An association of regional food packers needs a floor-mounted, four-axis palletizing robot with a carton gripper. Its members stack filled cartons by hand over two shifts, five days a week, and can't fill those jobs. They will buy by framework tender, about 100 robots a year.

Carton lids are often untaped, so a carton must not be lifted by its top. It must stay level all the way. If power or air fails, neither arm nor carton may drop. The packers' own fitters do the upkeep, so wearing parts must be quick to change. Some members will later fit heavier tools of their own.

The price aim is €48,000 for robot and gripper, without the control cabinet. The maker is a general machine builder with a jobbing foundry. It can't pay for press or die tools for single parts, and it sends large pieces out for heat treatment.

| Need | Target or limit |
|---|---|
| Carton | to 20 kg; 420–600 long, 250–380 wide, 150–250 mm high |
| Heavier tools | 82 kg beyond the carton gripper's own mass |
| Tool face | ISO 9409-1-125-6-M10 |
| Reach, waist axis to tool axis | at least 2,500 mm |
| Stack | carton undersides 150–1,400 mm above the floor, 1,200–2,000 mm from the waist axis |
| Turning range | waist ±165°, tool ±300° |
| Speeds | waist 145, arm axes 110 and 120, tool 400 °/s |
| Rate | 480 cartons an hour, 90° between pick and pallet |
| Mass | at most 1,100 kg |
| Fixed base, with sockets | within 750 × 850 mm |
| Supply | 400 V, air at 6 bar |
| Hall | 5–40 °C |

The designer's answer:

### What the flange has to carry

A 20 kg carton weighs 196 N. I allow 32 kg for the gripper, so the flange carries 52 kg in carton work and 114 kg with the heaviest tool. At 480 cartons an hour a cycle may last 7.5 s. Two shifts make 480 × 16 × 250 = 1.9 million grips a year, so the gripper is sized for fatigue.

### Level without a levelling motor

A gantry needs columns round every pallet, which the base limit rules out. A serial arm needs a drive at the elbow and another to level the wrist. One large motor with its reducer weighs about 44 kg. At the elbow it adds 44 × 9.81 × 1.1 = 475 N m to the shoulder, and the extra drive works against the price.

I choose parallel links. Both arm motors sit on the shoulder bracket. One turns the lower arm. The other turns a 380 mm crank, whose rod moves the forearm's tail. Two levelling rods and a rocker at the elbow keep the wrist upright. Their short sides stay at least 23° and 15° from the line of their rods, so neither linkage reaches its dead centre.

The lower arm is 1,100 mm between pivots and the forearm 1,380. The shoulder lies 250 ahead of the waist axis and 800 up; the tool axis lies 140 ahead of the wrist. The controller keeps the angle between the arms from 25° to 155°. At 155° they span 2,422 mm, so the reach is 2,422 + 250 + 140 = 2,812 mm. With a carton held 100 mm above its place in the top layer, the tool still covers about 1,070 to 2,300 mm. It can't lift a 250 mm carton that far over others already in that layer, so they are set down in an order that keeps the way in free.

### Forearm beside the lower arm, tool back in the middle

A forked elbow needs a wide casting with two eyes in line. Instead, the forearm runs beside the lower arm, 132 mm off the waist's plane, and each arm has a single bore for its pair of taper bearings. The wrist housing hangs on the forearm's inner side and brings the tool axis back into that plane, so the load's weight doesn't tilt the bracket sideways.

The price is an overhung elbow shaft. At the crank's 6,500 N m peak and a 25° fold, the drive rod carries 6,500 / (0.38 × sin 25°) = 40.5 kN. On a 60 mm shaft with a 78 mm lever that gives about 149 MPa, where quenched and tempered 42CrMo4 yields at 650. Holding a carton takes only 1,150 N m, or 26 MPa, so fatigue doesn't govern.

### One motor type for three axes

All motors have brakes. Waist, shoulder and crank share a 3 kW servo of 9.6 N m, good for 6,000 rpm. I count on 80% efficiency.

- **Waist:** 23:116 gears and a 35:1 reducer make 176.5:1, which gives 1,350 N m rated and 4,050 peak. The reducer allows 7,840. The heaviest load at 2.5 m has 114 × 2.5² = 712 kg m², so the peak gives it 5.7 rad/s², less what the arm's own inertia takes. 145 °/s needs 4,270 rpm.
- **Shoulder and crank:** two reducers of one size limit the peak to 6,500 N m. The crank's 300:1 gives 2,300 rated, and 120 °/s takes the motor's full 6,000 rpm. The crank needs 114 × 9.81 × 1.38 = 1,543 N m for the load, and an estimated 1,990 with the links. With the lower arm level, the shoulder needs 1,230 for the load, and an estimated 2,620 with the links. At 300:1 it would lift the heaviest load in continuous duty only to about 2,450 mm. So the shoulder has 320:1, which gives 9.6 × 320 × 0.8 = 2,458 N m and takes 5,870 rpm at 110 °/s. At 2,500 mm, with the tool's face 300 mm above the floor, the lower arm leans 63° and needs 2,620 × sin 63° = 2,334 N m. Beyond about 2,600 mm I accept short duty, as a bigger motor would end the common type. With a carton the 2,620 falls to about 1,950. The catalogue must offer both ratios in this size.
- **Tool:** 1 kW and 45:1 give 115 N m. Gripper and carton have about 2.4 kg m², which need 84 N m to reach 400 °/s in 0.2 s.

When the waist accelerates, the arm tilts sideways on its reducer. A trunnion in the lower arm's hub therefore runs in a bearing in the crank's hub, and both reducers share that moment.

### Iron below, aluminium where it is lifted

Base, shoulder bracket and crank are ductile iron. Lower arm, forearm and wrist housing are A356, because iron of the same walls would weigh over 2.5 times as much, mostly on the shoulder axis. All are sand cast: 100 a year repays patterns, but no dies. The aluminium ones are sent out for T6 treatment. The shapes follow with 1.1° of draft, core holes and raised pads for milling. The two aluminium arms are closed boxes. The forearm's side walls grow from 8 to 18 mm toward the elbow, as the moment does.

The links are torch-cut plate with bored eyes, which needs no pattern. The drive rod is 31.75 mm S355, cut with a knee that clears the bracket's cheek. At 40.5 kN its 76 mm offset brings it to about 130 MPa. The front levelling rod is aluminium: about 4.5 kg, where steel would weigh 13.

### Holding a carton by its sides

Untaped lids rule out suction from above, and a fork underneath needs gaps in the conveyor and must be drawn out from under every carton. So two paddles press the carton against a fixed plate. A 40 mm cylinder pulls with π/4 × (40² − 16²) × 0.6 = 633 N. The carton's weight then needs a friction coefficient of 196 / (2 × 633) = 0.15, or 0.31 when lifted at 1 g. Four suction cups, 66 N each, also hold the carton to the plate.

The moving carriage is welded steel. Without gussets, a grip on the lowest carton would put about 60 MPa on the root of its 6.35 mm web, where a fillet weld endures about 40 for good. The two gussets, 111 mm deep, alone bring that down to 176 N m / 26,100 mm³ = 7 MPa. Welded aluminium endures about a third of what steel does over millions of cycles.

The paddles can't stop midway. Opened fully, they would move back by up to about 180 mm and shove the neighbouring carton aside. So an aluminium stop with a small buffer is slid along one beam for each width, and ends their opening just past the carton. It meets one paddle 211 mm off the cylinder's line. The cylinder opens with 754 N, which puts 754 × 0.211 = 159 N m on the guides, or about 1,240 N sideways on each block. They are rated for 11.4 kN.

The valves keep their state without power, and a non-return fitting traps the clamp's air. The robot lifts only when switches report both carton and air.

### Cables that turn with the axes

The harness rises through the hollow waist reducer, with 1,150 mm free to take the twist. A conduit follows the levelling rods to the wrist. From there a loose 780 mm loop serves the gripper. Over ±300° it bends tighter than cable and hose like, so it is a separate harness that fitters change without opening the arm's. A loop that keeps their bend radius has to be worked out before release.

### Assembly and service

The bracket gets its waist reducer upside down, then the base is bolted on and the whole is stood up. Crank, lower arm, elbow and rods follow. Wrist and gripper are built on the bench; the gripper hangs on four M10 bolts. Motors, reducers, bearings, seals, guides and pneumatics are catalogue goods. Every reducer and taper bearing pair has a grease nipple, and the encoders' backup cell is changed from outside.

### Check against the brief

- **Carton:** sizes met. The jaws span 225 to 425 mm, the cups need 370 of length, and 288 mm of height fits under the plate's hanger. The cylinder's two switches and the paddles' stop are slid by hand for each width. Grip at 20 kg is to be tested, also at the 5.4 bar estimated while the ejectors draw.
- **82 kg tools:** not shown. At 2,500 mm the shoulder needs 2,334 of its 2,458 N m, only 5% to spare on estimated link weights and efficiency. Both must be settled, and the catalogue must offer the 320:1; otherwise the shoulder needs a stronger motor. How far off the tool axis such a load may hang is to be tested.
- **Level:** met by geometry, as the rods equal their arms and the short sides each other; sag under load is to be measured.
- **Tool face:** met, six M10 on a 125 mm circle, an 80 mm recess and a 10 mm dowel hole.
- **Reach and stack:** met, 2,812 mm and the range above. At the bottom layer, 1,200 mm out, the arms fold to 36°.
- **Turning ranges and speeds:** the waist's stops stand at ±166.5°, so its range is met. The ratios give the speeds, but the crank's 120 °/s and the tool's 400 °/s leave no margin, and the shoulder's 110 °/s only 2% at 320:1, so speed under load is to be tested, as is loop life. At 6,000 rpm 3 kW is only 4.8 N m, so the motor's torque curve must be checked first. Only the controller ends the tool's ±300°, which isn't met until its loop keeps the bend radius.
- **Rate:** to be tested; I estimate 6.6 s a cycle, or 545 an hour.
- **Mass:** estimated at 953 kg, so met, to be weighed. Two 700 kg eye bolts lift it from a spreader bar.
- **Base:** met, 640 × 735 mm.
- **Supply:** 400 V met by the servos' rating; whether 6 bar is enough hangs on the grip test at 5.4.
- **Hall:** to be tested. Steel bearing rings in aluminium loosen as it warms: the elbow's, 95 mm across, lose about 0.02 of their 0.07 mm grip at 40 °C.
- **Power or air loss:** the brakes are bought for at least their motors' rated torque. At the shoulder that holds 9.6 × 320 = 3,072 N m, where at most 2,620 are needed; that they hold the arm is to be tested. For the carton the need is missed: trapped air leaks away in the end, and how long it holds is to be tested. The cylinder needs a spring-applied rod lock that grips when air fails. With the jaws closed only 30 mm of rod stands out of the cylinder, too little for a lock, so a longer gripper, its added weight and the lock's air supply have to be worked out. Whether the locked jaws still hold a carton whose sides give is to be tested.
- **Upkeep:** cups pull off, and each paddle with its glued facing hangs on four screws. Changing times are to be tested, and reducer life at 4,000 hours a year worked out.
- **Price:** not costed; quotes and shop hours must be added up before release. The common motor, arm reducers of one size, levelling rods, plate links and sand castings serve it.

Two weak spots remain. The polyurethane end stops take an overrun at reduced speed, not a full-speed crash. Lest the arm swing through at someone, the stops of waist and arm must be made to halt the heaviest load from full speed. That is missed: at the waist the load alone brings ½ × 712 × 2.53² = 2,280 J, which over a buffer's whole 30 mm means at least 76 kN. Stops with a longer way have to be worked out. The waist's range leaves only 360 − 2 × 165 = 30° for its stops, so whether they fit there must be checked first. And the ejectors, filters and their air hose need up to about 90 mm of free space behind the fixed plate, so that side must face the open side of the stack. On the other side the paddles, 9 mm thick with their facing, must open a little past the carton, so how closely cartons can be set side by side is to be tested.

The model that follows has no rod lock, no end stops for full speed and no tool loop that keeps its bend radius yet, and all three hold up release.

design.py (build123d, millimetres) builds the pieces and their assembly, and ends with product, the parts list, where each made piece names the folder of its shop programs. Its other words: bodies: what moves as one, the first standing still; joins: how the copies of a body hold; joints: a tree, each at 0 in the pose drawn; stops: copies that meet at the end of a range; loops: pins that close a linkage; couples: gears, screws, belts and cables; order: each copy with the way it comes from, and how far; show: about six seconds of the product at work; stands: false if it is held, hung or bolted down; mounted: what a wall, door or bench holds; carries: the load of its use; yearly: how many are made in a year; spec: the ratings, loads, sizes and flows of such a product; drives: what moves each axis; tools: tool points with their payload; unit: two parts of one bought reducer or screw; harnesses: wires and cables with their ends, holds and runs, cut to length. Part 1 of 6:

FILE: design.py
"""Four-axis parallel-link palletizing robot with a clamp and vacuum carton gripper."""
import math
from functools import cache

from build123d import *


# ---------------------------------------------------------------- axes and pose
SHOULDER = (-250, 800)  # ahead of the waist axis, above the floor
ARM, FOREARM, CRANK = 1100, 1380, 380  # between pivots
ANCHOR = (245, 123)  # short side of the rear levelling parallelogram
LEVER, LEVER_ANGLE = 238, 135  # short side of the front one
TOOL_OFFSET = 140  # tool axis ahead of the wrist pivot
LEAN, DROOP, TOOL_TURN = 10, 11, 18  # lower arm from upright, forearm below level, gripper about the tool axis
WAIST_RANGE, LEAN_RANGE, DROOP_RANGE, TOOL_RANGE = (-165, 165), (-40, 85), (-20, 120), (-300, 300)
FOLD_RANGE = (25, 155)  # the angle between the two arms, which the controller also keeps
OVERRUN = 1.5  # from each end of a range to its stop
WAIST_RATIO, SHOULDER_RATIO, CRANK_RATIO, TOOL_RATIO = 35, 320, 300, 45  # of the reducers

# ---------------------------------------------------------------- shop standards
PITCH = {3: 0.5, 4: 0.7, 5: 0.8, 6: 1, 8: 1.25, 10: 1.5, 12: 1.75, 16: 2}
TAP_DRILL = {3: 2.5, 4: 3.3, 5: 4.2, 6: 5, 8: 6.8, 10: 8.5, 12: 10.2, 16: 14}
CLEAR = {3: 3.4, 4: 4.5, 5: 5.5, 6: 6.6, 8: 9, 10: 11, 12: 13.5, 16: 17.5}
HEAD = {3: 5.5, 4: 7, 5: 8.5, 6: 10, 8: 13, 10: 16, 12: 18, 16: 24}
HEX_KEY = {3: 2.5, 4: 3, 5: 4, 6: 5, 8: 6, 10: 8, 12: 10, 16: 14}
PLAY, WIDE_PLAY, SLIDE = 0.04, 0.16, 0.02  # come off the spigots, and off ground g6 journals
PIN_GRIP, RING_GRIP, CUP_GRIP = 0.04, 0.02, 0.07  # interference on a ground pin, on the pressed rings of sealed bearings, and on taper cups and the fold stop pin in light alloy
LEAD_IN, KEYWAY = 0.5, 3.3
BRUSH_BREAK, EDGE_BREAK, TORCH_BREAK = 0.25, 0.5, 1  # off brushed, milled and torch-cut edges that a hand meets
SEAL_RAMP, SEAL_RAMP_ANGLE = 2.5, 30  # at the mouth of each bore that an O-ring is pushed into
BOLT_WASHER = (16.9, 24, 2.8)  # hardened, under the reducers' M16 bolts
ZERO_PIN = 8  # a gauge pin goes through two reamed holes when an axis stands at zero
GREASE_THREAD = 10  # M10 x 1, and as deep
DRAFT = 1.1
SHEET, THICK_SHEET, THIN_PLATE = 3.04, 4.76, 6.35
SHEET_BEND, THICK_BEND = 3.2, 5  # inside radii
LINK_PLATE, LEVEL_ROD_PLATE, DRIVE_ROD_PLATE = 19.05, 25.4, 31.75
CUT = Mode.SUBTRACT


def polar(radius, angle, origin=(0, 0)):
    return origin[0] + radius * math.cos(math.radians(angle)), origin[1] + radius * math.sin(math.radians(angle))


def bolt_circle(diameter, count, start=0):
    return [polar(diameter / 2, start + 360 * k / count) for k in range(count)]


def grid(xs, ys):
    return [(x, y) for x in xs for y in ys]


def pair(apart, middle=0):
    return middle - apart / 2, middle + apart / 2


# ---------------------------------------------------------------- base and waist, heights above the floor
FOOT, FOOT_PAD, FOOT_RELIEF, FOOT_TOP = 640, 150, 3, 28
FOOT_HOLES = [(sx * x, sy * y) for sx, sy in grid((-1, 1), (-1, 1)) for x, y in ((280, 280), (280, 210), (210, 280))]  # for M24
FOOT_HOLE, FOOT_SPOT, FOOT_SPOT_Z = 25, 46, 26
JACK_HOLES = [(x, y) for x, y in grid(pair(240), pair(580))] + [(-290, y) for y in pair(240)]  # M10, for levelling
DECK_UNDER, DECK_SPOT, DECK_SEAT, DECK_TOP, DECK_D, DECK_HOLE = 147, 149, 195, 200, 336, 76
BASE_CONE = [(262, FOOT_TOP), (171, 160)]  # radius, height
BASE_ROOM = [(214, FOOT_RELIEF), (149, DECK_UNDER)]  # the wall grows toward the foot, from where it is fed
PYLON_WALL = 24
BOX_END, BOX_WIDTH, BOX_TOP = 380, 324, 174  # the connector box at the rear
WINDOW_WIDTH, WINDOW_HEIGHT, WINDOW_Z = 270, 112, 94
STOP_RADIUS, STOP_Z, STOP_RIB, STOP_RIB_REACH, WAIST_BUFFER = 305, 324, 40, 352, (80, 30, 12)  # a rib under the bracket meets buffers on the base's pylon
PYLON_X, PYLON_FOOT, PYLON_NECK, PYLON_TOP = (256, 366), 210, 274, 366
CARRIER_D, CARRIER_TOP, CARRIER_BOLTS, CARRIER_THREAD, CARRIER_SPOT = 310, 326, bolt_circle(250, 12, 15), 35, 28
CASE_D, CASE_FLANGE, CASE_UNDER, NECK_Z, CASE_SPIGOT, CASE_TOP, CASE_BOLTS = 350, 400, 300, 330, 345, 340, bolt_circle(376, 16, 11.25)
SLEEVE_D, SLEEVE_BORE, SLEEVE_TOP, SLEEVE_FLANGE, SLEEVE_FOOT, SLEEVE_SCREWS = 80, 70, 408, 120, DECK_SEAT - 6, bolt_circle(100, 3, 60)
MODULE, INPUT_TEETH, CENTRE_TEETH, BACKLASH = 2, 23, 116, 0.12
GEAR_Z, GEAR_WIDTH, GEAR_BORE, GEAR_SCREWS = 343, 24, 150, bolt_circle(176, 6)
WAIST_MOTOR, WAIST_MOTOR_TURN, MOTOR_PAD_D = (MODULE * (INPUT_TEETH + CENTRE_TEETH) / 2, 0), -135, 178
NECK_D, GEAR_ROOM, TUB_UNDER, TUB_FLOOR, MOTOR_PAD = 408, 339, 372, 402, 398
WAIST_SEAL = (SLEEVE_D, 100, 10)
WAIST_INLET, SLEEVE_GROOVE, SLEEVE_GROOVE_D = (-140, 0), pair(4, DECK_SEAT + 17), 75.4
MAST_CLAMP_Z, MAST_RETURN, MAST_WIDTH, FLOOR_CLAMP = 885, 22, 66, (-45, -90)  # the harness twists along the axis, from the base up to the mast
PANEL_SIZE, PANEL_SCREWS = (316, 152), grid((-146, 0, 146), pair(132))
GASKET_SHEET, GASKET = 3, 2.5  # as cut, and as squeezed
SOCKETS, SOCKET_PITCHES = [(-70, 14), (42, 14)], (103, 83)  # sizes 16 B and 10 B
SOCKET_SCREWS = [screw for (x, y), pitch in zip(SOCKETS, SOCKET_PITCHES) for screw in grid(pair(pitch, x), pair(32, y))]
AIR_INLET, AIR_THREAD, CELL_HOLDER, CELL_THREAD, TRAY_SCREWS = (113, 39), 18, (113, 5), 22, [(-100, -28), (100, -28)]
TRAY_Z, TRAY_END, TRAY_WIDTH, TRAY_CLAMP, EARTH_STUD = 48, 110, 240, (130, 10), (250, -105)
HARNESS_D, TRUNK_D, TRAY_CLAMP_HEIGHT, MAST_CLAMP_HEIGHT = 29, 23, 24, 62
LOCK_WASHER = 0.7  # their teeth bite through the paint, and earth the plate and the base
ENCODER_BOARD, ENCODER_BOARD_AT, ENCODER_BOARD_SCREWS, BOARD_POST = (80, 112), (275, 60), grid(pair(70), pair(102)), 8

# ---------------------------------------------------------------- shoulder: x to the rear, y up, z along the axis to the near side
BRACKET_OUTLINE = [(-160, 124, 26), (-160, -255, 6), (-120, -428, 24), (562, -428, 24), (484, -316, 30), (334, -266, 25), (316, -204, 40), (268, -140, 60), (118, 156, 110), (-30, 168, 200)]
CHEEK_TOP = 205
CREST = [(150, 20, 8), (201, -30, 8), (201, CHEEK_TOP, 8), (46, CHEEK_TOP, 8), (6, 125, 8)]
BRACKET_SIDE, BRACKET_EDGE, CHEEK_FACE, CHEEK_EDGE, CHEEK_IN, POCKET_FLOOR = 208, 16, 198, 12, 125, 168
CREST_FACE, FAR_CREST_IN = 162, 160  # the far crest stands outboard, so that the drive rod passes it
CHEEK_RECESS = [(-220, -200, 0), (-75, -140, 20), (-20, -166, 80), (50, -166, 80), (110, -128, 40), (400, -128, 0), (400, 260, 0), (-220, 260, 0)]
SILL = -160
TUB = [(-124, -251, 20), (-90, TUB_FLOOR - SHOULDER[1], 12), (500, TUB_FLOOR - SHOULDER[1], 8), (464, -346, 10)]  # its walls are half as thick as the cheeks, and feed sill and neck
BRACKET_GAP = [(-200, SILL, 0), (-112, SILL, 5), (-112, -184, 5), (TUB[0][0], -200, 12), *TUB[:2], (516, TUB[1][1], 8), (516, -380, 5), (600, -380, 0), (330, 240, 0), (-200, 240, 0)]
CHEEK_POCKET = [*TUB, (305, -293, 30), (283, -219, 30), (238, -159, 40), (165, -15, 8), (0, -15, 0)]
NEAR_POCKET_END, FAR_POCKET_END = [(-100, -70, 0), (-100, -175, 0), (TUB[0][0], -175, 5)], [(0, -70, 0), (-143, -70, 8), (-143, -135, 20), (TUB[0][0], -156, 20)]  # at the stops
REDUCER_RING, TRACK_RING, TRACK_FLOOR, CHEEK_BORE, HUB_MOUTH = 272, 256, 157, 211, 216
FRONT_WINDOW = [(-96, -388, 10), (96, -388, 10), (52, -316, 8), (-52, -316, 8)]
CABLE_PORTS, CABLE_PORT = {1: (90, -365), -1: (-95, -250)}, 50  # near and far wall
PORT_SEAT, PORT_DISH = 193, (62, 64)  # inside each port the wall is dished down to the bush's length
CONDUIT_PORT, CONDUIT_PLATE, CONDUIT_SCREWS, CONDUIT_PAD = (392, -358), (112, 80), grid(pair(88), pair(58)), BRACKET_SIDE
TOOLING_HOLES = [(-85, -385), (0, -385), (200, -385), (280, -385)]  # they hold the casting on the mill
DRAIN_HOLES = grid((-320, -200, 190), pair(200))  # in the floor, about the waist
EYE_X, EYES, EYE_WASHER = 175, (143, -179), 3  # the robot hangs level on both from a spreader bar, its arm folded back
SILL_BUFFER = (-134, 66)
ARM_LUG, ARM_LUG_ANGLE, ARM_STOP_RADIUS, ARM_STOP_Z, ARM_STOP, ARM_BUFFER = 44, 215, 160, 97, 36, (50, 40, 10)  # a lug on the hub meets two buffers on the near cheek
CRANK_PIN, CRANK_PIN_ANGLE, CRANK_PIN_RADIUS, CRANK_BUFFER = 36, 247, 159, (56, 32)  # a sleeved pin runs in the far cheek's pocket, and meets its ends
BUFFER_GAP, BUFFER_GRIP, BUFFER_LIP = 1, 1, (3, 2)  # under a stop pin's sleeve, its interference, and the bead that keeps it on
ZERO_RADIUS, CRANK_ZERO, ZERO_TAB = 142, 30, TUB_UNDER + 20
ANCHOR_LUG, ANCHOR_SCREWS = 96, bolt_circle(72, 4)
FLANGE_SEAT, FLANGE_FACE, FLANGE_D = 200, 210, 264
REDUCER_D, REDUCER_BODY, REDUCER_FRONT, REDUCER_SEAT, REDUCER_BACK, REDUCER_END = 256, 210, 100, 165, 185, 190
FLANGE_PCD, FLANGE_BOLT_SEAT, FLANGE_ROOM = 232, 197, 192.5
FLANGE_BOLTS = [polar(FLANGE_PCD / 2, 90 * q + a) for q in range(4) for a in (11.5, 34, 56, 78.5)]
FLANGE_SCREWS, FLANGE_INLET, FLANGE_OUTLET = bolt_circle(FLANGE_PCD, 4), (0, 92), (0, -80)
HUB_END, HUB_D, HUB_FACE, HUB_PILOT, HUB_HOLE, HUB_FLOORS = 122, 240, 60, 182, 80, (40, 34)  # the reducers reach into both hubs
HUB_BOLTS, HUB_DOWEL, HUB_BOLT_SEAT = bolt_circle(150, 9), polar(75, 20), 170
HUB_SEAL, HUB_SEAL_SEAT = (20, 2), (24, 1.5)  # an O-ring round each hub bolt keeps the grease in, and the joint face dry
HUB_BEARING = (50, 90, 28)  # in the crank's hub; through it the far reducer takes a share of the lower arm's tilt
TRUNNION_HEAD, TRUNNION_HEAD_T, TRUNNION_BORE, TRUNNION_SCREWS = 116, 8, 60, bolt_circle(98, 3, 60)
CRANK_CUP, CRANK_RIM, CRANK_PARTING, HUB_WEB = 206, 272, -106, (-19, -5)
HUB_NOTCH, HUB_NOTCH_END = (95, 295), -3  # lets the arm's hub pass over the crank's

# ---------------------------------------------------------------- links: x from pivot to pivot, z to the near side
ARM_DEPTH, ARM_TOP, ARM_HALF, ARM_WALL, ARM_EDGE, ARM_BOSS, ARM_BOSS_D = 172, 1188, (65, 76), 12, 12, 78, 140
ARM_WINDOWS = (420, 860)  # core holes in the rear wall
FAR_LINKS = -82  # near face of crank and forearm
LUG = 28  # thickness of crank and tail at their pins
FOREARM_HALF, FOREARM_PARTING, FOREARM_DEPTH, FOREARM_WALL, FOREARM_STEP = 50, 34, 140, 8, -130
FOREARM_ROOM = [(58 - FOREARM, FOREARM_WALL, FOREARM_WALL), (-1000, FOREARM_WALL, FOREARM_WALL), (-82, 12, 18)]  # x, top and bottom wall, side walls, which grow with the moment
FOREARM_WINDOWS, FOREARM_WINDOW, WINDOW_RIM = (-1180, -800, -420), (100, 36), (22, 18)  # oval core holes in the far wall; width and height of their rims
FOLD_PIN, FOLD_PIN_SEAT, FOLD_BOSS, FOLD_BUFFER = 45, 56, 80, (105, 34)  # on the lower arm's far side; the forearm meets it at one end of the fold, its tail at the other
TAIL_OUTLINE = [(FOREARM_STEP, -82, 16), (456, -82, 74), (456, 76, 74), (FOREARM_STEP, 76, 16)]
ROD_BAY = [(20, -120, 0), (500, -120, 0), (500, 60, 0), (345, 60, 45), (322, 31, 45)]  # leaves a rib over the drive rod's eye
TAIL_SLOPE = (355, 425)  # where that rib runs out
TAIL_POCKET = [(84, -60, 8), (282, 32, 8), (282, 58, 8), (84, 58, 10)]
ELBOW_BEARING = dict(bore=60, outside=95, width=23, cone=23, cup=17.5, roller=7.6, rollers=27, angle=16)  # 32012 X
ELBOW_CLIP, ELBOW_GROOVE, CUP_SPACER_BORE, CUP_SPACER_WAIST, CUP_SPACER_LAND = 3, (98.5, 3.15), 81, 90, 7  # a circlip and a spacer part the cups of a pair, which share one bore
WRIST_BEARING = dict(bore=40, outside=80, width=19.75, cone=18, cup=16, roller=9.4, rollers=17, angle=13.9)  # 30208
CONE_SUNK = 12  # back of each inner ring under its housing's face
ELBOW_SEAL, ELBOW_HEAD, ELBOW_HEAD_T, ELBOW_SCREWS = (70, 110, 10), 98, 22, bolt_circle(80, 10, 18)
CAP_D, CAP_T, CAP_SCREWS = 140, 5, bolt_circle(126, 4, 45)
DRIVE_ROD_OUTLINE = [(0, 0, 58), (210, -2, 120), (ARM, 0, 52), (1025, 62, -42), (330, 110, -150)]  # centres and radii; the knee clears the far cheek with the buffers squeezed
DRIVE_ROD_HOLES = [(430, -68), (1030, -18)]  # for lifting eyes; they also hold it on the mill
REAR_ROD_OUTLINE = [(0, 0, 34), (215, -90, 70), (450, 136, 300), (950, -340, -300), (ARM, 0, 34), (930, -296, 300), (450, 134, -250), (222, -62, -50)]
REAR_ROD_CLAMPS, FRONT_ROD_CLAMPS = [(293, -137), (828, -40)], [(348, 0), (411, 0), (1012, 0)]
FRONT_ROD_WIDTH, ROD_EYE = 48, 34
SCALLOP_X, SCALLOP_DEPTH, SCALLOP_RADIUS = 230, 12, 150  # from each eye of the front rod, which clears rocker spacer and seal ring with the crank's buffer squeezed
DRIVE_PIVOT = dict(bore=35, outside=62, width=36, land=26, recess=82, groove=59, clip=2, root=45, flange=86, flange_t=12, boss=96, keeper=44, keeper_t=6, screw=16)  # NNF 5007
DRIVE_PIN_SCREWS = bolt_circle(68, 8, 22.5)
LEVEL_PIVOT = dict(bore=20, outside=47, width=18, shoulder=2.7, groove=(49.5, 1.85), clip=1.75, root=30, collar=44, keeper=28, keeper_t=6, screw=5)  # 4204
KEEPER_D, KEEPER_SCREWS = 38, bolt_circle(10, 2, 30)
ROD_GAP, PIN_SPACER, DRIVE_OVERHANG = 9, 9.7, (DRIVE_PIVOT["width"] - DRIVE_PIVOT["land"]) / 2
LEVER_IN = 59
FRONT_ROD_IN = LEVER_IN + LINK_PLATE + PIN_SPACER - LEVEL_PIVOT["shoulder"]
ROCKER_IN = LEVER_IN + LINK_PLATE + 2 * PIN_SPACER + LEVEL_PIVOT["width"]
ROCKER_OUT = ROCKER_IN + LINK_PLATE
REAR_ROD_IN = 218
SHELF_X, SHELF_WIDTH, SHELF_TOP, SHELF_REACH, SHELF_SCREWS = 24, 150, 175, 90, [(-16, 135), (64, 135)]
SHELF_CLAMPS = [(x, 62) for x in pair(100, SHELF_X)]
CONDUIT_D, CLAMP_HEIGHT, END_CLAMP_HEIGHT, END_CLAMP, END_CLAMP_SLOPE = 42, 28, 90, 190, 38

# ---------------------------------------------------------------- wrist: x to the rear of its pivot, y up, z to the near side
WRIST_FAR, BARREL_D, WRIST_SCREWS, LEVER_DOWEL = -78, 128, bolt_circle(98, 6, 30), polar(51, 120)
PLATFORM_D, PLATFORM_SEAT, TOOL_MOTOR_SEAT, TOOL_ROOM_TOP, MOTOR_BAY = 146, -102, -62, -86, 88
WRIST_OUTLINE = [(-230, -105, 0), (10, -105, 12), (10, 0, 0), (-60, 0, 0), (-137, -48, 30), (-230, -48, 0)]
WRIST_BLOCK, BLOCK_NEAR, BLOCK_TOP = [(-40, -94, 10), (127, -94, 8), (127, 84, 8), (-40, 84, 10)], 7, 80
WRIST_POCKET = [(18, -82, 4), (115, -82, 8), (115, 58, 8), (74, 58, 8), (74, -20, 20), (18, -72, 4)]
NECK_POCKET = [(-90, -82, 4), (-20, -82, 5), (-20, -64, 5), (-60, -30, 6), (-90, -36, 4)]
WRIST_CABLE_HOLE, WRIST_NIPPLE = (-76, -56), (-26, 12)
WRIST_PLATE, WRIST_PLATE_AT, WRIST_PLATE_SCREWS = (74, 66), (-33, 19), grid(pair(58), pair(50))
NEAR_CONE, RING_D, RING_T, WRIST_CAP_D, WRIST_CAP_BORE, WRIST_CAP_T = 50, 136, 16, 118, 66, 8
WRIST_SEALS = (50, 80, 8), (50, 72, 8)
WRIST_NUT, WRIST_PIN_END, WRIST_PIN_D, WRIST_PIN_HEAD, WRIST_PIN_SCREWS = 89, 101, 50, 94, bolt_circle(74, 6)
TOOL_CASE_D, TOOL_SPIGOT, TOOL_CASE_UNDER, TOOL_CASE_SCREWS = 133, 94, -126, bolt_circle(122, 16, 11.25)
TOOL_CARRIER_FACE, TOOL_CARRIER_SCREWS, TOOL_CARRIER_DOWEL, TOOL_PILOT, TOOL_ZERO = -134, bolt_circle(56, 6), polar(28, 90), 36, polar(72, 20)
TOOL_NECK, TOOL_FLANGE_D, TOOL_FLANGE_T, TOOL_FACE = 90, 160, 15, -204
TOOL_BOLTS, TOOL_DOWEL, TOOL_RECESS = bolt_circle(125, 6), polar(62.5, -90), 80  # ISO 9409-1-125-6-M10
GRIPPER_BOLTS = TOOL_BOLTS[1:3] + TOOL_BOLTS[4:]  # the four that a key reaches beside the cylinder
WRIST_BOX, WRIST_BOX_WALL = [(0, BLOCK_TOP + 2, 3), (128, BLOCK_TOP + 2, 3), (128, 158, 10), (102, 184, 10), (0, 184, 6)], 4
WRIST_BOX_FEET, LID_SCREWS, LID_Z = [(30, -38), (80, -38)], [(8, 90), (120, 106), (100, 174), (8, 176)], -72
TOOL_BOARD, TOOL_BOARD_AT, TOOL_BOARD_SCREWS = (50, 72), (84, 130), grid(pair(40), pair(63))
UNION_AT, UNION_D, UNION_EYE, UNION_LUG = (-24, 162, -54), 18, (9, 9), 6  # joins the arm's hose to the tool loop's, on a lug of the box
WRIST_BOX_GLANDS, KEY_HOLE = grid(pair(27, TOOL_BOARD_AT[1])[::-1], [-22]), 20  # in the roof, over each foot
LARGE_MOTOR = dict(side=130, pilot=110, pilot_h=5, recess=7.3, pcd=145, screw=8, flange=14, length=160, cap=110, end=195, shaft=24, reach=55, key=(8, 7, 32), end_screw=8)
SMALL_MOTOR = dict(side=80, pilot=70, pilot_h=3, recess=4.6, pcd=90, screw=5, flange=8, length=100, cap=70, end=122, shaft=19, reach=35, key=(6, 6, 20), end_screw=6)
GEAR_WAY = 50  # through the floor of a motor's recess, on which its O-ring lies
POWER_SOCKET, ENCODER_SOCKET, PLUG_LENGTH = (100, 113), (72, 176), 60  # mouth from the motor's axis, and from its flange

# ---------------------------------------------------------------- gripper: x from the blue plate to the paddles, z = 0 on top of the beams
BEAM_LENGTH, BEAM_WIDTH, BEAM_HEIGHT, BEAMS, SLOT_LIP = 630, 40, 80, pair(370), 4.3
ADAPTER, ADAPTER_T, ADAPTER_SCREWS = (203.2, 400), 12.7, grid((-75, 0, 75), BEAMS)
COVER_X, COVER_WIDTH, COVER_TOP_LEG, COVER_UNDER_LEG = 319, 408, 62, 80  # narrower than the beams stand, so that the paddle stop passes
COVER_SCREWS = grid((-295, -255), BEAMS)
VALVE_AT, VALVE_SCREWS, HOSE_CLIP = (-298, 0), [(13, -11), (13, 11)], (14, -68)
RAIL_LENGTH, RAIL_MIDDLE, RAIL_HOLES, GUIDE_HEIGHT = 384, 46, [60 * k for k in range(-3, 4)], 24
JAW_TOP = -BEAM_HEIGHT - GUIDE_HEIGHT
BLOCKS, BLOCK_SCREWS = grid((124, 188), BEAMS), grid(pair(30), pair(38))
CARRIAGE_X, CARRIAGE_WIDTH, WEB_X, WEB_UNDER, GUSSETS = (96, 230), 444, 213, -175, pair(290)
PADDLES, PADDLE_WIDTH, PADDLE_UNDER, FACING_TOP, FACING = pair(296), 148, -463, -256, 3
PADDLE_SCREWS = grid(pair(82), (-128, -160))
PADDLE_STOP = [(-57, -14, 3), (25, -14, 3), (25, 86, 3), (0, 86, 3), (0, 14, 6), (-57, 14, 3)]  # on the far beam's side, y down; drawn at its outer end, and slid inward for each carton width
PADDLE_STOP_SCREWS, PADDLE_BUFFER, PADDLE_BUFFER_DROP = [(-43, 0), (11, 0)], (16, 15, 5), 72
PLATE_X, PLATE_WIDTH, PLATE_TOP, PLATE_UNDER, PLATE_STEP, PLATE_POCKET = -217, 456, -107, -468, 14, (-342, -448)
PLATE_SCREWS, RIB_DEPTH = grid((-204, -103, 103, 204), (-130, -165)), 26
JAW_ANGLE, JAW_WALL, JAW_ANGLE_LENGTH, JAW_SCREWS = 76.2, 9.53, 440, (-190, -162)  # the angle's root bears the whole moment of the squeeze
CUPS, CUP_HOLE = grid((-160, -53, 53, 160), (-398,)), 20.5
EJECTORS, EJECTOR_SCREWS = grid(pair(208), (-230,)), grid(pair(50), pair(36))
STROKE, CYLINDER_X, CYLINDER_Z, CYLINDER_BODY, CYLINDER_SCREWS, ROD_SHOULDER = 200, 30, -40, 305, grid(pair(38), pair(38)), 30  # ISO 15552, bore 40
CYLINDER_PILOT, ROD_HOLE, ROD_NUT, ROD_WASHER, ROD_FLOAT = 35, 15, 6, 2.5, 0.5  # the two nuts are locked on each other, so that the bracket floats between its washers and the squeeze doesn't bend the rod
CARTON_TRAVEL = 130  # closes the jaws on a carton 300 wide; its switch is slid along the barrel for other cartons
FOOT_SCREWS, ROD_BRACKET_SCREWS = [(27, -22), (27, 22)], [(242, -20), (242, 20)]
REGULATOR_X, REGULATOR_SCREWS = 185, [(x, -60) for x in pair(64)]
TIE_MOUNTS, COVER_TIE, TIE_BRIDGE = grid((-155, -210, 155), BEAMS[:1]) + [(-185, BEAMS[1])], (301, -70), 5.5
MANIFOLD, MANIFOLD_AT, MANIFOLD_SCREWS = (40, 25), (215, BEAMS[1] - 14), grid(pair(28), [14])
HUB_BOX_AT, HUB_BOX_SCREWS, LOOP_CLAMP, LOOP_D, LOOP_CLAMP_HEIGHT = (0, -135), grid(pair(116), [0]), (40, 110), 14, 24
LOOP_EDGE = 2  # chamfer on the edges that the tool loop slides over


# ================================================================ features
def on(points, z):
    """Places on a face that looks along +z."""
    return [Pos(x, y, z) for x, y in points]


def under(points, z):
    """Places on a face that looks along -z."""
    return [Pos(x, y, z) * Rot(180, 0, 0) for x, y in points]


def frame(origin, x_dir, z_dir):
    return Location(Plane(origin, x_dir, z_dir))


CENTRE = [(0, 0)]
UPRIGHT = frame((0, 0, 0), (1, 0, 0), (0, 1, 0))  # a vertical axis, seen from a link
WAIST_AXIS = Pos(-SHOULDER[0], -SHOULDER[1]) * UPRIGHT  # in the shoulder bracket
TOOL_AXIS = Pos(-TOOL_OFFSET, 0) * UPRIGHT  # in the wrist housing
PANEL_FACE = frame((BOX_END, 0, WINDOW_Z), (0, 1, 0), (1, 0, 0))  # on the base
EYE_SEATS = [Pos(EYE_X, CHEEK_TOP) * Rot(math.copysign(DRAFT, z), 0, 0) * Pos(0, 0, z) * UPRIGHT for z in EYES]
SILL_SEATS = [Pos(SILL_BUFFER[0], SILL, s * SILL_BUFFER[1]) * UPRIGHT for s in (1, -1)]
WAIST_STOPS = [Rot(0, 0, s * (180 - WAIST_RANGE[1] - OVERRUN)) * Pos(STOP_RADIUS, -s * (STOP_RIB / 2 + WAIST_BUFFER[1]), STOP_Z) * Rot(-s * (90 - DRAFT), 0, 0) for s in (1, -1)]
ARM_STOPS = [Rot(0, 0, 90 + lean + s * OVERRUN + ARM_LUG_ANGLE) * Pos(ARM_STOP_RADIUS, s * (ARM_LUG / 2 - 1.4 + ARM_BUFFER[1]), ARM_STOP_Z) * Rot(s * 90, 0, 0)
             for s, lean in zip((-1, 1), LEAN_RANGE)]  # the lug's draft takes 1.4
CRANK_STOPS = [CRANK_PIN_ANGLE + droop + s * OVERRUN for s, droop in zip((-1, 1), DROOP_RANGE)]
FOLD_END, FOLD_FLANKS = math.radians(FOLD_RANGE[0] - OVERRUN), (-TAIL_OUTLINE[0][1], FOREARM_DEPTH / 2 + 0.5)
FOLD_STOP = (ARM - round((sum(FOLD_FLANKS) + FOLD_BUFFER[0]) / 2 / math.sin(FOLD_END)), round((FOLD_FLANKS[0] - FOLD_FLANKS[1]) / 2 / math.cos(FOLD_END)))
MAST_SCREWS = [(ANCHOR[0] + x, ANCHOR[1] + y) for x, y in ANCHOR_SCREWS[::2]]
BRACKET_ZEROS = [*on([polar(ZERO_RADIUS, 90 + ARM_LUG_ANGLE)], CHEEK_FACE), *under([polar(ZERO_RADIUS, CRANK_ZERO)], -CHEEK_FACE), WAIST_AXIS * Pos(STOP_RADIUS, 0, ZERO_TAB)]
WAIST_MOTOR_SCREWS = [WAIST_AXIS * Pos(WAIST_MOTOR) * place for place in on(bolt_circle(LARGE_MOTOR["pcd"], 4, 45 + WAIST_MOTOR_TURN), MOTOR_PAD)]
WAIST_OUTLET = Rot(0, 0, 90) * Pos(CASE_D / 2, 0, DECK_TOP + 20) * Rot(0, 90, 0)
TOOL_OUTLET = Rot(0, 0, 135) * Pos(TOOL_CASE_D / 2, 0, TOOL_CASE_UNDER + 10) * Rot(0, 90, 0)
TOOL_INLET = Pos(12 - TOOL_OFFSET, TOOL_ROOM_TOP + 8, -PLATFORM_D / 2) * Rot(180, 0, 0)
ARM_INLET = Pos(ARM_TOP, 20) * Rot(0, -DRAFT, 0) * Pos(0, 0, 12) * Rot(0, 90, 0)
FOREARM_INLET = Pos(0, TAIL_OUTLINE[2][1], FOREARM_PARTING) * Rot(-DRAFT, 0, 0) * Pos(0, 0, -FOREARM_PARTING) * UPRIGHT
UNION_LEGS, UNION_SEAT = [Rot(0, -90, 0), Rot(90, 0, 0)], Pos(UNION_AT) * Pos(*UNION_EYE, UNION_D / 2)
UNDER_WRIST = Pos(0, PLATFORM_SEAT) * Rot(90, 0, 0)  # x to the rear, y to the near side
WRIST_INLET = UNDER_WRIST * Pos(WRIST_NIPPLE)
# A point on each faced surface of a casting whose rim lies open to the hand, and is broken.
NECK_RIM, PLATFORM_RIM = (WAIST_AXIS * Pos(NECK_D / 2 - 2, 0, NECK_Z)).position, (TOOL_AXIS * Pos(2 - PLATFORM_D / 2, 0, PLATFORM_SEAT)).position
CHEEK_RIMS = {side: (REDUCER_D / 2 + 2, 0, side * FLANGE_SEAT) for side in (1, -1)}
ELBOW_RIM, DRIVE_LUG_RIM, WRIST_BOSS_RIM = (ARM + ARM_BOSS_D / 2 - 5, 0, ARM_BOSS), (CRANK + DRIVE_PIVOT["flange"] / 2, 0, FOREARM_HALF), (WRIST_PIN_HEAD / 2 - FOREARM, 0, -FOREARM_HALF)


def disc(diameter, z0, z1, mode=Mode.ADD):
    with Locations((0, 0, (z0 + z1) / 2)):
        Cylinder(diameter / 2, abs(z1 - z0), mode=mode)


def bore(diameter, z0, z1):
    disc(diameter, z0, z1, CUT)


def block(xs, ys, zs, mode=Mode.ADD):
    with Locations(tuple(sum(span) / 2 for span in (xs, ys, zs))):
        Box(*(abs(b - a) for a, b in (xs, ys, zs)), mode=mode)


def seats(places, diameter, depth):
    """Bores with a lead-in."""
    r = diameter / 2
    with Locations(*places):
        add(spun([(0, -depth, 0), (r, -depth, 0), (r, -LEAD_IN, 0), (r + 2 * LEAD_IN, LEAD_IN, 0), (0, LEAD_IN, 0)]), mode=CUT)


def rims(piece, *points):
    """The outlines of the flat faces that lie nearest those points."""
    return [piece.faces().filter_by(GeomType.PLANE).sort_by_distance(point)[0].outer_wire() for point in points]


def break_rims(casting, *points):
    chamfer([edge for wire in rims(casting, *points) for edge in wire.edges()], EDGE_BREAK)


def seal_ramp(places, diameter):
    """Eases an O-ring into a bore."""
    r, flare = diameter / 2, SEAL_RAMP * math.tan(math.radians(SEAL_RAMP_ANGLE))
    with Locations(*places):
        add(spun([(0, -2 * SEAL_RAMP, 0), (r - flare, -2 * SEAL_RAMP, 0), (r + flare, 0, 0), (0, 0, 0)]), mode=CUT)


def drilled(places, diameter, depth):
    with Locations(*places):
        bore(diameter, -depth, 0)


def tapped(places, thread, depth, through=False):
    """Threads at their major diameter; blind ones are drilled three pitches deeper."""
    core, floor = TAP_DRILL[thread] / 2, -depth - 3 * PITCH[thread]
    bottom = [(0, -depth, 0)] if through else [(0, floor, 0), (core, floor, 0), (core, -depth, 0)]
    with Locations(*places):
        add(spun([*bottom, (thread / 2, -depth, 0), (thread / 2, 0, 0), (0, 0, 0)]), mode=CUT)


def grease_port(place, depth):
    drilled([place], GREASE_THREAD, GREASE_THREAD)
    drilled([place], GREASE_THREAD - 1, depth)


def countersunk(places, thread, depth):
    with Locations(*places):
        CounterSinkHole(CLEAR[thread] / 2, 1.12 * thread, depth, 90)


def outline(corners):
    """A sketch through corners (x, y, radius)."""
    with BuildSketch() as sketch:
        with BuildLine():
            Polyline(*[corner[:2] for corner in corners], close=True)
        make_face()
        for x, y, radius in corners:
            if radius:
                fillet(sketch.vertices().sort_by_distance((x, y, 0))[0], radius)
    return sketch.sketch


def wrapped(circles):
    """A sketch of arcs and their tangents, anticlockwise round circles (x, y, radius); a negative radius is hollow."""
    headings = []
    for (x0, y0, r0), (x1, y1, r1) in zip(circles, circles[1:] + circles[:1]):
        headings.append(math.degrees(math.atan2(y1 - y0, x1 - x0) + math.asin((r0 - r1) / math.hypot(x1 - x0, y1 - y0))))
    arcs = []
    for (x, y, radius), before, after in zip(circles, headings[-1:] + headings, headings):
        sweep_angle = (after - before) % 360 - 360 * (radius < 0)
        arcs.append([polar(radius, before - 90 + sweep_angle * share, (x, y)) for share in (0, 0.5, 1)])
    with BuildSketch() as sketch:
        with BuildLine():
            for arc, following in zip(arcs, arcs[1:] + arcs[:1]):
                ThreePointArc(*arc)
                Line(arc[2], following[0])
        make_face()
    return sketch.sketch


def slab(sketch, z0, z1, edge=0):
    with BuildPart() as part:
        extrude(Pos(0, 0, z0) * sketch, z1 - z0, dir=(0, 0, 1))
        if edge:
            fillet(part.edges().group_by(Axis.Z)[0] + part.edges().group_by(Axis.Z)[-1], edge)
    return part.part


def drafted(sketch, low, high, parting=0, edge=0, draft=DRAFT):
    """A cast body that narrows both ways from its parting."""
    with BuildPart() as part:
        for reach in (low - parting, high - parting):
            if reach:
                half = extrude(sketch, abs(reach), taper=draft, mode=Mode.PRIVATE).solid()
                if edge:
                    half = half.fillet(edge, half.edges().group_by(Axis.Z)[-1])
                add(Pos(0, 0, parting) * (half if reach > 0 else half.mirror(Plane.XY)))
    return part.part


def round_sketch(diameter, at=(0, 0)):
    with BuildSketch() as sketch:
        with Locations(at):
            Circle(diameter / 2)
    return sketch.sketch


def sector_sketch(inside, outside, angles):
    with BuildSketch() as sketch:
        Circle(outside / 2)
        Circle(inside / 2, mode=CUT)
        add(outline([(0, 0, 0), *[(*polar(outside, angles[0] + (angles[1] - angles[0]) * k / 3), 0) for k in range(4)]]), mode=Mode.INTERSECT)
    return sketch.sketch


def rounded_sketch(size, radius, at=(0, 0)):
    with BuildSketch() as sketch:
        with Locations(at):
            RectangleRounded(*size, radius)
    return sketch.sketch


def boss(at, diameter, root, face, draft=DRAFT):
    """A cast boss, of that diameter at its root."""
    with Locations(Pos(*at, (root + face) / 2) * Rot(180 * (face < root), 0, 0)):
        Cone(diameter / 2, diameter / 2 - abs(face - root) * math.tan(math.radians(draft)), abs(face - root))


def hexagon(across_flats, z0, z1):
    with BuildPart() as part:
        with BuildSketch(Plane.XY.offset(z0)):
            RegularPolygon(across_flats / 2, 6, major_radius=False)
        extrude(amount=z1 - z0)
    return part.part


def spun(corners):
    """A round body from its half section (radius, z, corner radius)."""
    with BuildPart() as part:
        revolve(Plane.XZ * outline(corners), Axis.Z)
    return part.part


def turned(start, outside, inside=(), edge=LEAD_IN):
    """A stepped round body from z = start: each step is (diameter, z where it ends). Every outer corner is chamfered."""
    def side(steps):
        return [(d / 2, z) for (d, end), begin in zip(steps, [start] + [s[1] for s in steps]) for z in (begin, end)]
    points = [Vector(p) for p in side(outside) + side(inside or [(0, outside[-1][1])])[::-1]]
    corners = []
    for before, here, after in zip(points[-1:] + points, points, points[1:] + points[:1]):
        if edge and here.X and (here - before).cross(after - here).Z > 0:
            size = min(edge, 0.4 * (here - before).length, 0.4 * (after - here).length)
            corners += [here + (other - here).normalized() * size for other in (before, after)]
        else:
            corners.append(here)
    return spun([(p.X, p.Y, 0) for p in corners])


def groove(diameter, stations):
    add(turned(stations[0], [(diameter + 10, stations[1])], [(diameter, stations[1])], 0), mode=CUT)


def cut_plate(sketch, thickness, edge=BRUSH_BREAK):
    """A flat piece, with both edges of its outline broken."""
    with BuildPart() as plate:
        extrude(sketch, thickness, dir=(0, 0, 1))
        chamfer([side for face in plate.faces().filter_by(Plane.XY) for side in face.outer_wire().edges()], edge)
    return plate.part


def folded(path, thickness, width, radius, edge=0):
    """Bent sheet, centred on z: one face follows the path, and the metal lies to its left. Its cut edges are broken by "edge"."""
    points = [Vector(p) for p in path]
    ways = [(b - a).normalized() for a, b in zip(points, points[1:])]
    face, back = [], []
    for point, before, after in zip(points, ways[:1] + ways, ways + ways[-1:]):
        turn = round(before.cross(after).Z, 6)
        other = point + Vector(0, 0, 1).cross(before + after) * (thickness / (1 + before.dot(after)))
        face.append((point.X, point.Y, turn and radius + thickness * (turn > 0)))
        back.append((other.X, other.Y, turn and radius + thickness * (turn < 0)))
    with BuildSketch() as profile:
        add(outline(face + back[::-1]))
        if edge:
            chamfer([profile.vertices().sort_by_distance((x, y, 0))[0] for x, y, _ in (face[0], back[0], face[-1], back[-1])], edge)
    return Pos(0, 0, -width / 2) * cut_plate(profile.sketch, width, edge) if edge else slab(profile.sketch, -width / 2, width / 2)


# ================================================================ castings; "stock" is what stands on their machined faces
# Those of A356 are solution treated and aged to T6 before they are machined.
def pylon_slope(wall):
    """The hollow foot of the stop's pylon, on the connector box."""
    half, top = PYLON_FOOT / 2 - 1.2 * wall, PYLON_NECK - wall
    with BuildPart() as slope:
        extrude(Plane.YZ * outline([(-half - 20, BOX_TOP - 30, 0), (half + 20, BOX_TOP - 30, 0), (half - 0.68 * (top - BOX_TOP), top, 6), (0.68 * (top - BOX_TOP) - half, top, 6)]), 400, both=True)
        add(drafted(rounded_sketch((PYLON_X[1] - PYLON_X[0] - 2 * wall, 300), 8, (sum(PYLON_X) / 2, 0)), BOX_TOP - 30, PYLON_TOP, BOX_TOP - 20), mode=Mode.INTERSECT)
    return slope.part


def pylon_head():
    with BuildPart() as head:
        add(drafted(rounded_sketch((PYLON_X[1] - PYLON_X[0], 300), 8, (sum(PYLON_X) / 2, 0)), BOX_TOP - 20, PYLON_TOP, BOX_TOP - 20))
        for seat in WAIST_STOPS:
            split(bisect_by=Plane(seat), keep=Keep.BOTTOM)
        fillet(head.edges().group_by(Axis.Z)[-1], 4)
    return head.part


def base_body(stock=0):
    with BuildPart() as body:
        add(drafted(rounded_sketch((FOOT, FOOT), 40), FOOT_RELIEF, FOOT_TOP, FOOT_RELIEF, 4, 3))
        for corner in grid(pair(FOOT - FOOT_PAD - 4), pair(FOOT - FOOT_PAD - 4)):
            add(drafted(rounded_sketch((FOOT_PAD, FOOT_PAD), 38, corner), -stock, FOOT_RELIEF, FOOT_RELIEF, draft=10))
        add(spun([(0, 20, 0), (285, 20, 0), (285, FOOT_TOP, 0), (*BASE_CONE[0], 30), (*BASE_CONE[1], 40),
                  (DECK_D / 2 - stock * 0.075, DECK_TOP + stock, 0), (0, DECK_TOP + stock, 0)]))
        add(drafted(rounded_sketch((400, BOX_WIDTH), 30, (220, 0)), FOOT_RELIEF, BOX_TOP, FOOT_RELIEF, 8))
        block((BOX_END, 500), pair(400), (0, 200), CUT)
        add([pylon_slope(0), pylon_head()])
    return body.part


def base_room():
    with BuildPart() as room:
        add(PANEL_FACE * slab(rounded_sketch((WINDOW_WIDTH, WINDOW_HEIGHT), 10), 40 - BOX_END, 10))
        bore(DECK_D, DECK_UNDER, DECK_TOP)
        add(spun([(0, -10, 0), (BASE_ROOM[0][0], -10, 0), (*BASE_ROOM[0], 0), (*BASE_ROOM[1], 10), (0, DECK_UNDER, 0)]))
        add(pylon_slope(PYLON_WALL))
        disc(DECK_HOLE, 100, DECK_TOP + 10)
    return room.part


@cache
def make_base():
    with BuildPart() as base:
        add(base_body())
        add(base_room(), mode=CUT)
        seats(on(CENTRE, DECK_TOP), CARRIER_D, DECK_TOP - DECK_SEAT)
        seats(on(CENTRE, DECK_SEAT), SLEEVE_FLANGE, DECK_SEAT - SLEEVE_FOOT)
        drilled(on(CARRIER_BOLTS, DECK_SEAT), CLEAR[16], DECK_SEAT - DECK_UNDER)
        drilled(under(CARRIER_BOLTS, DECK_UNDER), CARRIER_SPOT, DECK_SPOT - DECK_UNDER)
        tapped(on(SLEEVE_SCREWS, SLEEVE_FOOT), 6, 14)
        seats(on(FOOT_HOLES, FOOT_TOP), FOOT_SPOT, FOOT_TOP - FOOT_SPOT_Z)
        seats(on(FOOT_HOLES, FOOT_SPOT_Z), FOOT_HOLE, FOOT_SPOT_Z)
        seats(on(JACK_HOLES, FOOT_TOP), 10, FOOT_TOP)  # tapped M10
        tapped([PANEL_FACE * p for p in on(PANEL_SCREWS, 0)], 6, 12)
        tapped(WAIST_STOPS, WAIST_BUFFER[2], 18)
        drilled(on([(STOP_RADIUS, 0)], PYLON_TOP), ZERO_PIN, 16)
    return base.part


@cache
def bracket_body(stock=0):
    with BuildPart() as body:
        add(drafted(outline(BRACKET_OUTLINE), -BRACKET_SIDE, BRACKET_SIDE, edge=BRACKET_EDGE))
        recess = drafted(outline(CHEEK_RECESS), CHEEK_FACE - CHEEK_EDGE - 1, BRACKET_SIDE + 1, BRACKET_SIDE + 1, draft=20)
        recess -= drafted(outline(BRACKET_OUTLINE), 0, CHEEK_FACE, edge=CHEEK_EDGE)
        add([recess, recess.mirror(Plane.XY)], mode=CUT)
        add(drafted(outline(CREST), 1 - CHEEK_FACE, CREST_FACE, edge=3))
        add(drafted(wrapped([(140, 70, 50), (*ANCHOR, ANCHOR_LUG / 2 + 4)]), 0, CREST_FACE - 1, edge=3))
        boss(ANCHOR, ANCHOR_LUG - 4, CREST_FACE - 8, FLANGE_SEAT + stock)
        for s in (1, -1):
            boss((0, 0), FLANGE_D + 2, s * (CHEEK_FACE - 4), s * (FLANGE_SEAT + stock), 10)
        add(drafted(rounded_sketch(CONDUIT_PLATE, 8, CONDUIT_PORT), 190, CONDUIT_PAD + stock, 190))
        with Locations(WAIST_AXIS):
            disc(NECK_D, NECK_Z - 1.5 * stock, TUB_UNDER + 10)
            low = STOP_Z - WAIST_BUFFER[0] / 2 - 2
            rib = [(-NECK_D / 2 + 8, NECK_Z + 2, 0), (-NECK_D / 2 - 10, NECK_Z + 2, 6), (-STOP_RADIUS + 55, low, 10), (-STOP_RIB_REACH, low, 10), (-STOP_RIB_REACH, TUB_UNDER + 10, 0), (-NECK_D / 2 + 8, TUB_UNDER + 10, 0)]
            add(Plane.XZ * slab(outline(rib), -STOP_RIB / 2, STOP_RIB / 2))
            add(slab(rounded_sketch((80, 36), 16, (STOP_RADIUS - 22, 0)), TUB_UNDER, ZERO_TAB))  # tab for the zero pin
    return body.part


@cache
def bracket_room():
    track = CRANK_BUFFER[0] / 2
    with BuildSketch() as near_pocket:
        add(outline(NEAR_POCKET_END + CHEEK_POCKET))
        Circle(REDUCER_RING / 2, mode=CUT)
        add(round_sketch(30, polar(ZERO_RADIUS, 90 + ARM_LUG_ANGLE)), mode=CUT)
    with BuildSketch() as far_pocket:
        add(outline(FAR_POCKET_END + CHEEK_POCKET))
        add(sector_sketch(100, 2 * (CRANK_PIN_RADIUS + track + 3), (300, CRANK_STOPS[1])))
        add(Rot(0, 0, CRANK_STOPS[1]) * rounded_sketch((160, 2 * track + 8), 1, (CRANK_PIN_RADIUS, -4)))
        add(Rot(0, 0, CRANK_STOPS[0]) * rounded_sketch((160, 60), 1, (CRANK_PIN_RADIUS, -track - 30)), mode=CUT)
        Circle(TRACK_RING / 2, mode=CUT)
    with BuildPart() as room:
        add([slab(near_pocket.sketch, 0, POCKET_FLOOR), slab(far_pocket.sketch, -POCKET_FLOOR, 0)])
        block(pair(1200), pair(1200), (-CHEEK_IN, CHEEK_IN), CUT)
        bore(REDUCER_RING, -POCKET_FLOOR, -TRACK_FLOOR)
        add(slab(outline(BRACKET_GAP), -CHEEK_IN, CHEEK_IN))
        add(slab(rounded_sketch((240, 300), 1, (110, 90)), -FAR_CREST_IN, -CHEEK_IN) - drafted(outline(BRACKET_OUTLINE), -CHEEK_FACE, 0))
        with Locations(*ARM_STOPS):
            block(pair(54), pair(56), (-ARM_STOP, 0), CUT)
        with Locations(ARM_STOPS[0]):
            block((-60, 27), (ARM_STOP_Z - CHEEK_IN, ARM_STOP_Z - CHEEK_FACE), (-ARM_STOP, 0), CUT)
        add(Plane.ZY * slab(outline(FRONT_WINDOW), 90, 200))
        with Locations(WAIST_AXIS):
            disc(GEAR_ROOM, NECK_Z - 20, TUB_UNDER)
            disc(SLEEVE_D + 6, NECK_Z, MOTOR_PAD + 10)
            with Locations(WAIST_MOTOR):
                disc(56, CASE_TOP + 1, MOTOR_PAD + 10)
        for s, at in [*CABLE_PORTS.items(), (1, CONDUIT_PORT)]:
            with Locations(Pos(at) * Rot(90 - 90 * s, 0, 0)):
                add(spun([(0, POCKET_FLOOR - 1, 0), (PORT_DISH[1] / 2, POCKET_FLOOR - 1, 0), (PORT_DISH[0] / 2, PORT_SEAT, 2), (0, PORT_SEAT, 0)]))
        for s, at in CABLE_PORTS.items():
            with Locations(at):
                disc(CABLE_PORT, s * POCKET_FLOOR, s * 220)
    return room.part

@cache
def make_shoulder_bracket():
    with BuildPart() as bracket:
        add(bracket_body())
        break_rims(bracket, NECK_RIM, *CHEEK_RIMS.values())
        add(bracket_room(), mode=CUT)
        for cheek in (Rot(0, 0, 0), Rot(180, 0, 0)):
            seats([cheek * Pos(0, 0, FLANGE_SEAT)], REDUCER_D, FLANGE_SEAT - REDUCER_SEAT)
            drilled([cheek * Pos(0, 0, REDUCER_SEAT)], CHEEK_BORE, REDUCER_SEAT - CHEEK_IN)
            tapped([cheek * p for p in on(FLANGE_BOLTS, REDUCER_SEAT)], 12, 27)
        seats(on([ANCHOR], FLANGE_SEAT), 30, 16)
        tapped([Pos(ANCHOR) * p for p in on(ANCHOR_SCREWS, FLANGE_SEAT)], 8, 22)
        tapped(under(MAST_SCREWS, CHEEK_IN), 8, 18)
        drilled(on([CONDUIT_PORT], CONDUIT_PAD), CABLE_PORT, CONDUIT_PAD - POCKET_FLOOR)
        tapped([Pos(CONDUIT_PORT) * p for p in on(CONDUIT_SCREWS, CONDUIT_PAD)], 6, 11)
        drilled(on(TOOLING_HOLES, BRACKET_SIDE), 7, 2 * BRACKET_SIDE)
        tapped(EYE_SEATS, 16, 31)
        tapped(SILL_SEATS, 8, 14)
        tapped(WAIST_MOTOR_SCREWS, 8, 12)
        tapped(ARM_STOPS, ARM_BUFFER[2], ARM_STOP, through=True)
        drilled(BRACKET_ZEROS, ZERO_PIN, CHEEK_FACE - CHEEK_IN)
        with Locations(WAIST_AXIS):
            seats(under(CENTRE, NECK_Z), CASE_SPIGOT, CASE_TOP - NECK_Z + 1)
            seal_ramp(under(CENTRE, NECK_Z), CASE_SPIGOT)
            seats(under(CENTRE, TUB_UNDER), WAIST_SEAL[1], WAIST_SEAL[2])
            tapped(under(CASE_BOLTS, NECK_Z), 12, 24)
            drilled(on([WAIST_MOTOR], TUB_FLOOR), MOTOR_PAD_D, TUB_FLOOR - MOTOR_PAD)
            seats(on([WAIST_MOTOR], MOTOR_PAD), LARGE_MOTOR["pilot"], LARGE_MOTOR["recess"])
            tapped(on([FLOOR_CLAMP], TUB_FLOOR), 6, 13.5)
            drilled(on(DRAIN_HOLES, TUB_FLOOR), 7, TUB_FLOOR - TUB_UNDER)
            grease_port(Pos(*WAIST_INLET, TUB_FLOOR), TUB_FLOOR - TUB_UNDER)
    return bracket.part


def arm_box(wall, end):
    """The lower arm's box, which widens toward the elbow."""
    half, slope = ARM_DEPTH / 2 - wall, (ARM_HALF[1] - ARM_HALF[0]) / ARM_TOP
    with BuildPart() as box:
        add(drafted(outline([(0, -half, 20), (end, -half, 70), (end, half, 22), (0, half, 20)]), 0, ARM_HALF[1] + 5))
        split(bisect_by=Plane((0, 0, ARM_HALF[0] - wall), z_dir=(slope, 0, -1)))
        fillet(box.faces().sort_by(Axis.Z)[-1].edges(), ARM_EDGE - wall / 2)
        mirror(about=Plane.XY)
    return box.part


def hub_recess(stock):
    """Room in a hub for a reducer's case and carrier, open toward +z."""
    mouth, pilot, step = HUB_MOUTH / 2, HUB_PILOT / 2 - 3, REDUCER_FRONT - 3
    return spun([(0, HUB_FACE + stock, 0), (pilot - 1, HUB_FACE + stock, 0), (pilot, step, 0), (mouth, step, 2), (mouth + 1, HUB_END + 5, 0), (0, HUB_END + 5, 0)])


def hub_seat(floor):
    seats(on(CENTRE, REDUCER_FRONT - 3), HUB_PILOT, REDUCER_FRONT - 3 - HUB_FACE)
    tapped(on(HUB_BOLTS, HUB_FACE), 16, floor, through=True)
    drilled(on(HUB_BOLTS, HUB_FACE), *HUB_SEAL_SEAT)
    drilled(on([HUB_DOWEL], HUB_FACE), 10, 14)


CUP_BACK = CONE_SUNK + ELBOW_BEARING["width"]  # under each face of the elbow


def elbow_bore(side, half):
    """Bored right through from one side, for both cups; the circlip lies behind the cup of that side."""
    faces = [side * place for place in on(CENTRE, half) + under(CENTRE, -half)]
    seats(faces, *ELBOW_SEAL[1:])
    seats([face * Pos(0, 0, -ELBOW_SEAL[2]) for face in faces], ELBOW_BEARING["outside"] - CUP_GRIP, half)
    drilled([faces[0] * Pos(0, 0, -CUP_BACK)], *ELBOW_GROOVE)


def drive_pin_seat(face):
    with Locations((CRANK, 0)):
        seats(on(CENTRE, face), DRIVE_PIVOT["root"], LUG)
        tapped(on(DRIVE_PIN_SCREWS, face), 8, LUG, through=True)


def lower_arm_body(stock=0):
    with BuildPart() as body:
        boss((0, 0), HUB_D + 4, 0, HUB_END + stock)
        boss((0, 0), HUB_D + 4, 0, -ARM_BOSS)
        add(arm_box(0, ARM_TOP))
        add(Rot(0, 0, ARM_LUG_ANGLE) * drafted(rounded_sketch((100, ARM_LUG), 6, (ARM_STOP_RADIUS - 22, 0)), 0, HUB_END - 1, edge=3))
        for s in (1, -1):
            boss((ARM, 0), ARM_BOSS_D + 2, s * (ARM_BOSS - 6), s * (ARM_BOSS + stock), 10)
        boss(FOLD_STOP, FOLD_BOSS, 8 - ARM_BOSS, -ARM_BOSS - stock, 10)
        add(hub_recess(stock), mode=CUT)
        add(drafted(round_sketch(CRANK_CUP + 9), FAR_LINKS, HUB_WEB[0], FAR_LINKS, 5, 1.5), mode=CUT)
        add(drafted(sector_sketch(CRANK_CUP - 6, HUB_D + 20, HUB_NOTCH), FAR_LINKS, HUB_NOTCH_END, FAR_LINKS), mode=CUT)
    return body.part


def lower_arm_room():
    with BuildPart() as room:
        add(arm_box(ARM_WALL, ARM - 78))
        bore(HUB_D + 8, -ARM_BOSS, ARM_BOSS)
        with Locations(FOLD_STOP):  # a post from wall to wall takes the stop pin
            bore(FOLD_BOSS - 8, -ARM_BOSS, ARM_BOSS)
        add(slab(wrapped([(0, 0, HUB_PILOT / 2 - 2), (HUB_D / 2 + 30, 0, 50)]), HUB_WEB[1], HUB_FACE - HUB_FLOORS[0], 5))
        for x in ARM_WINDOWS:
            add(Plane.XZ * slab(rounded_sketch((100, 56), 27, (x, 0)), 40, ARM_DEPTH / 2 + 10))
    return room.part
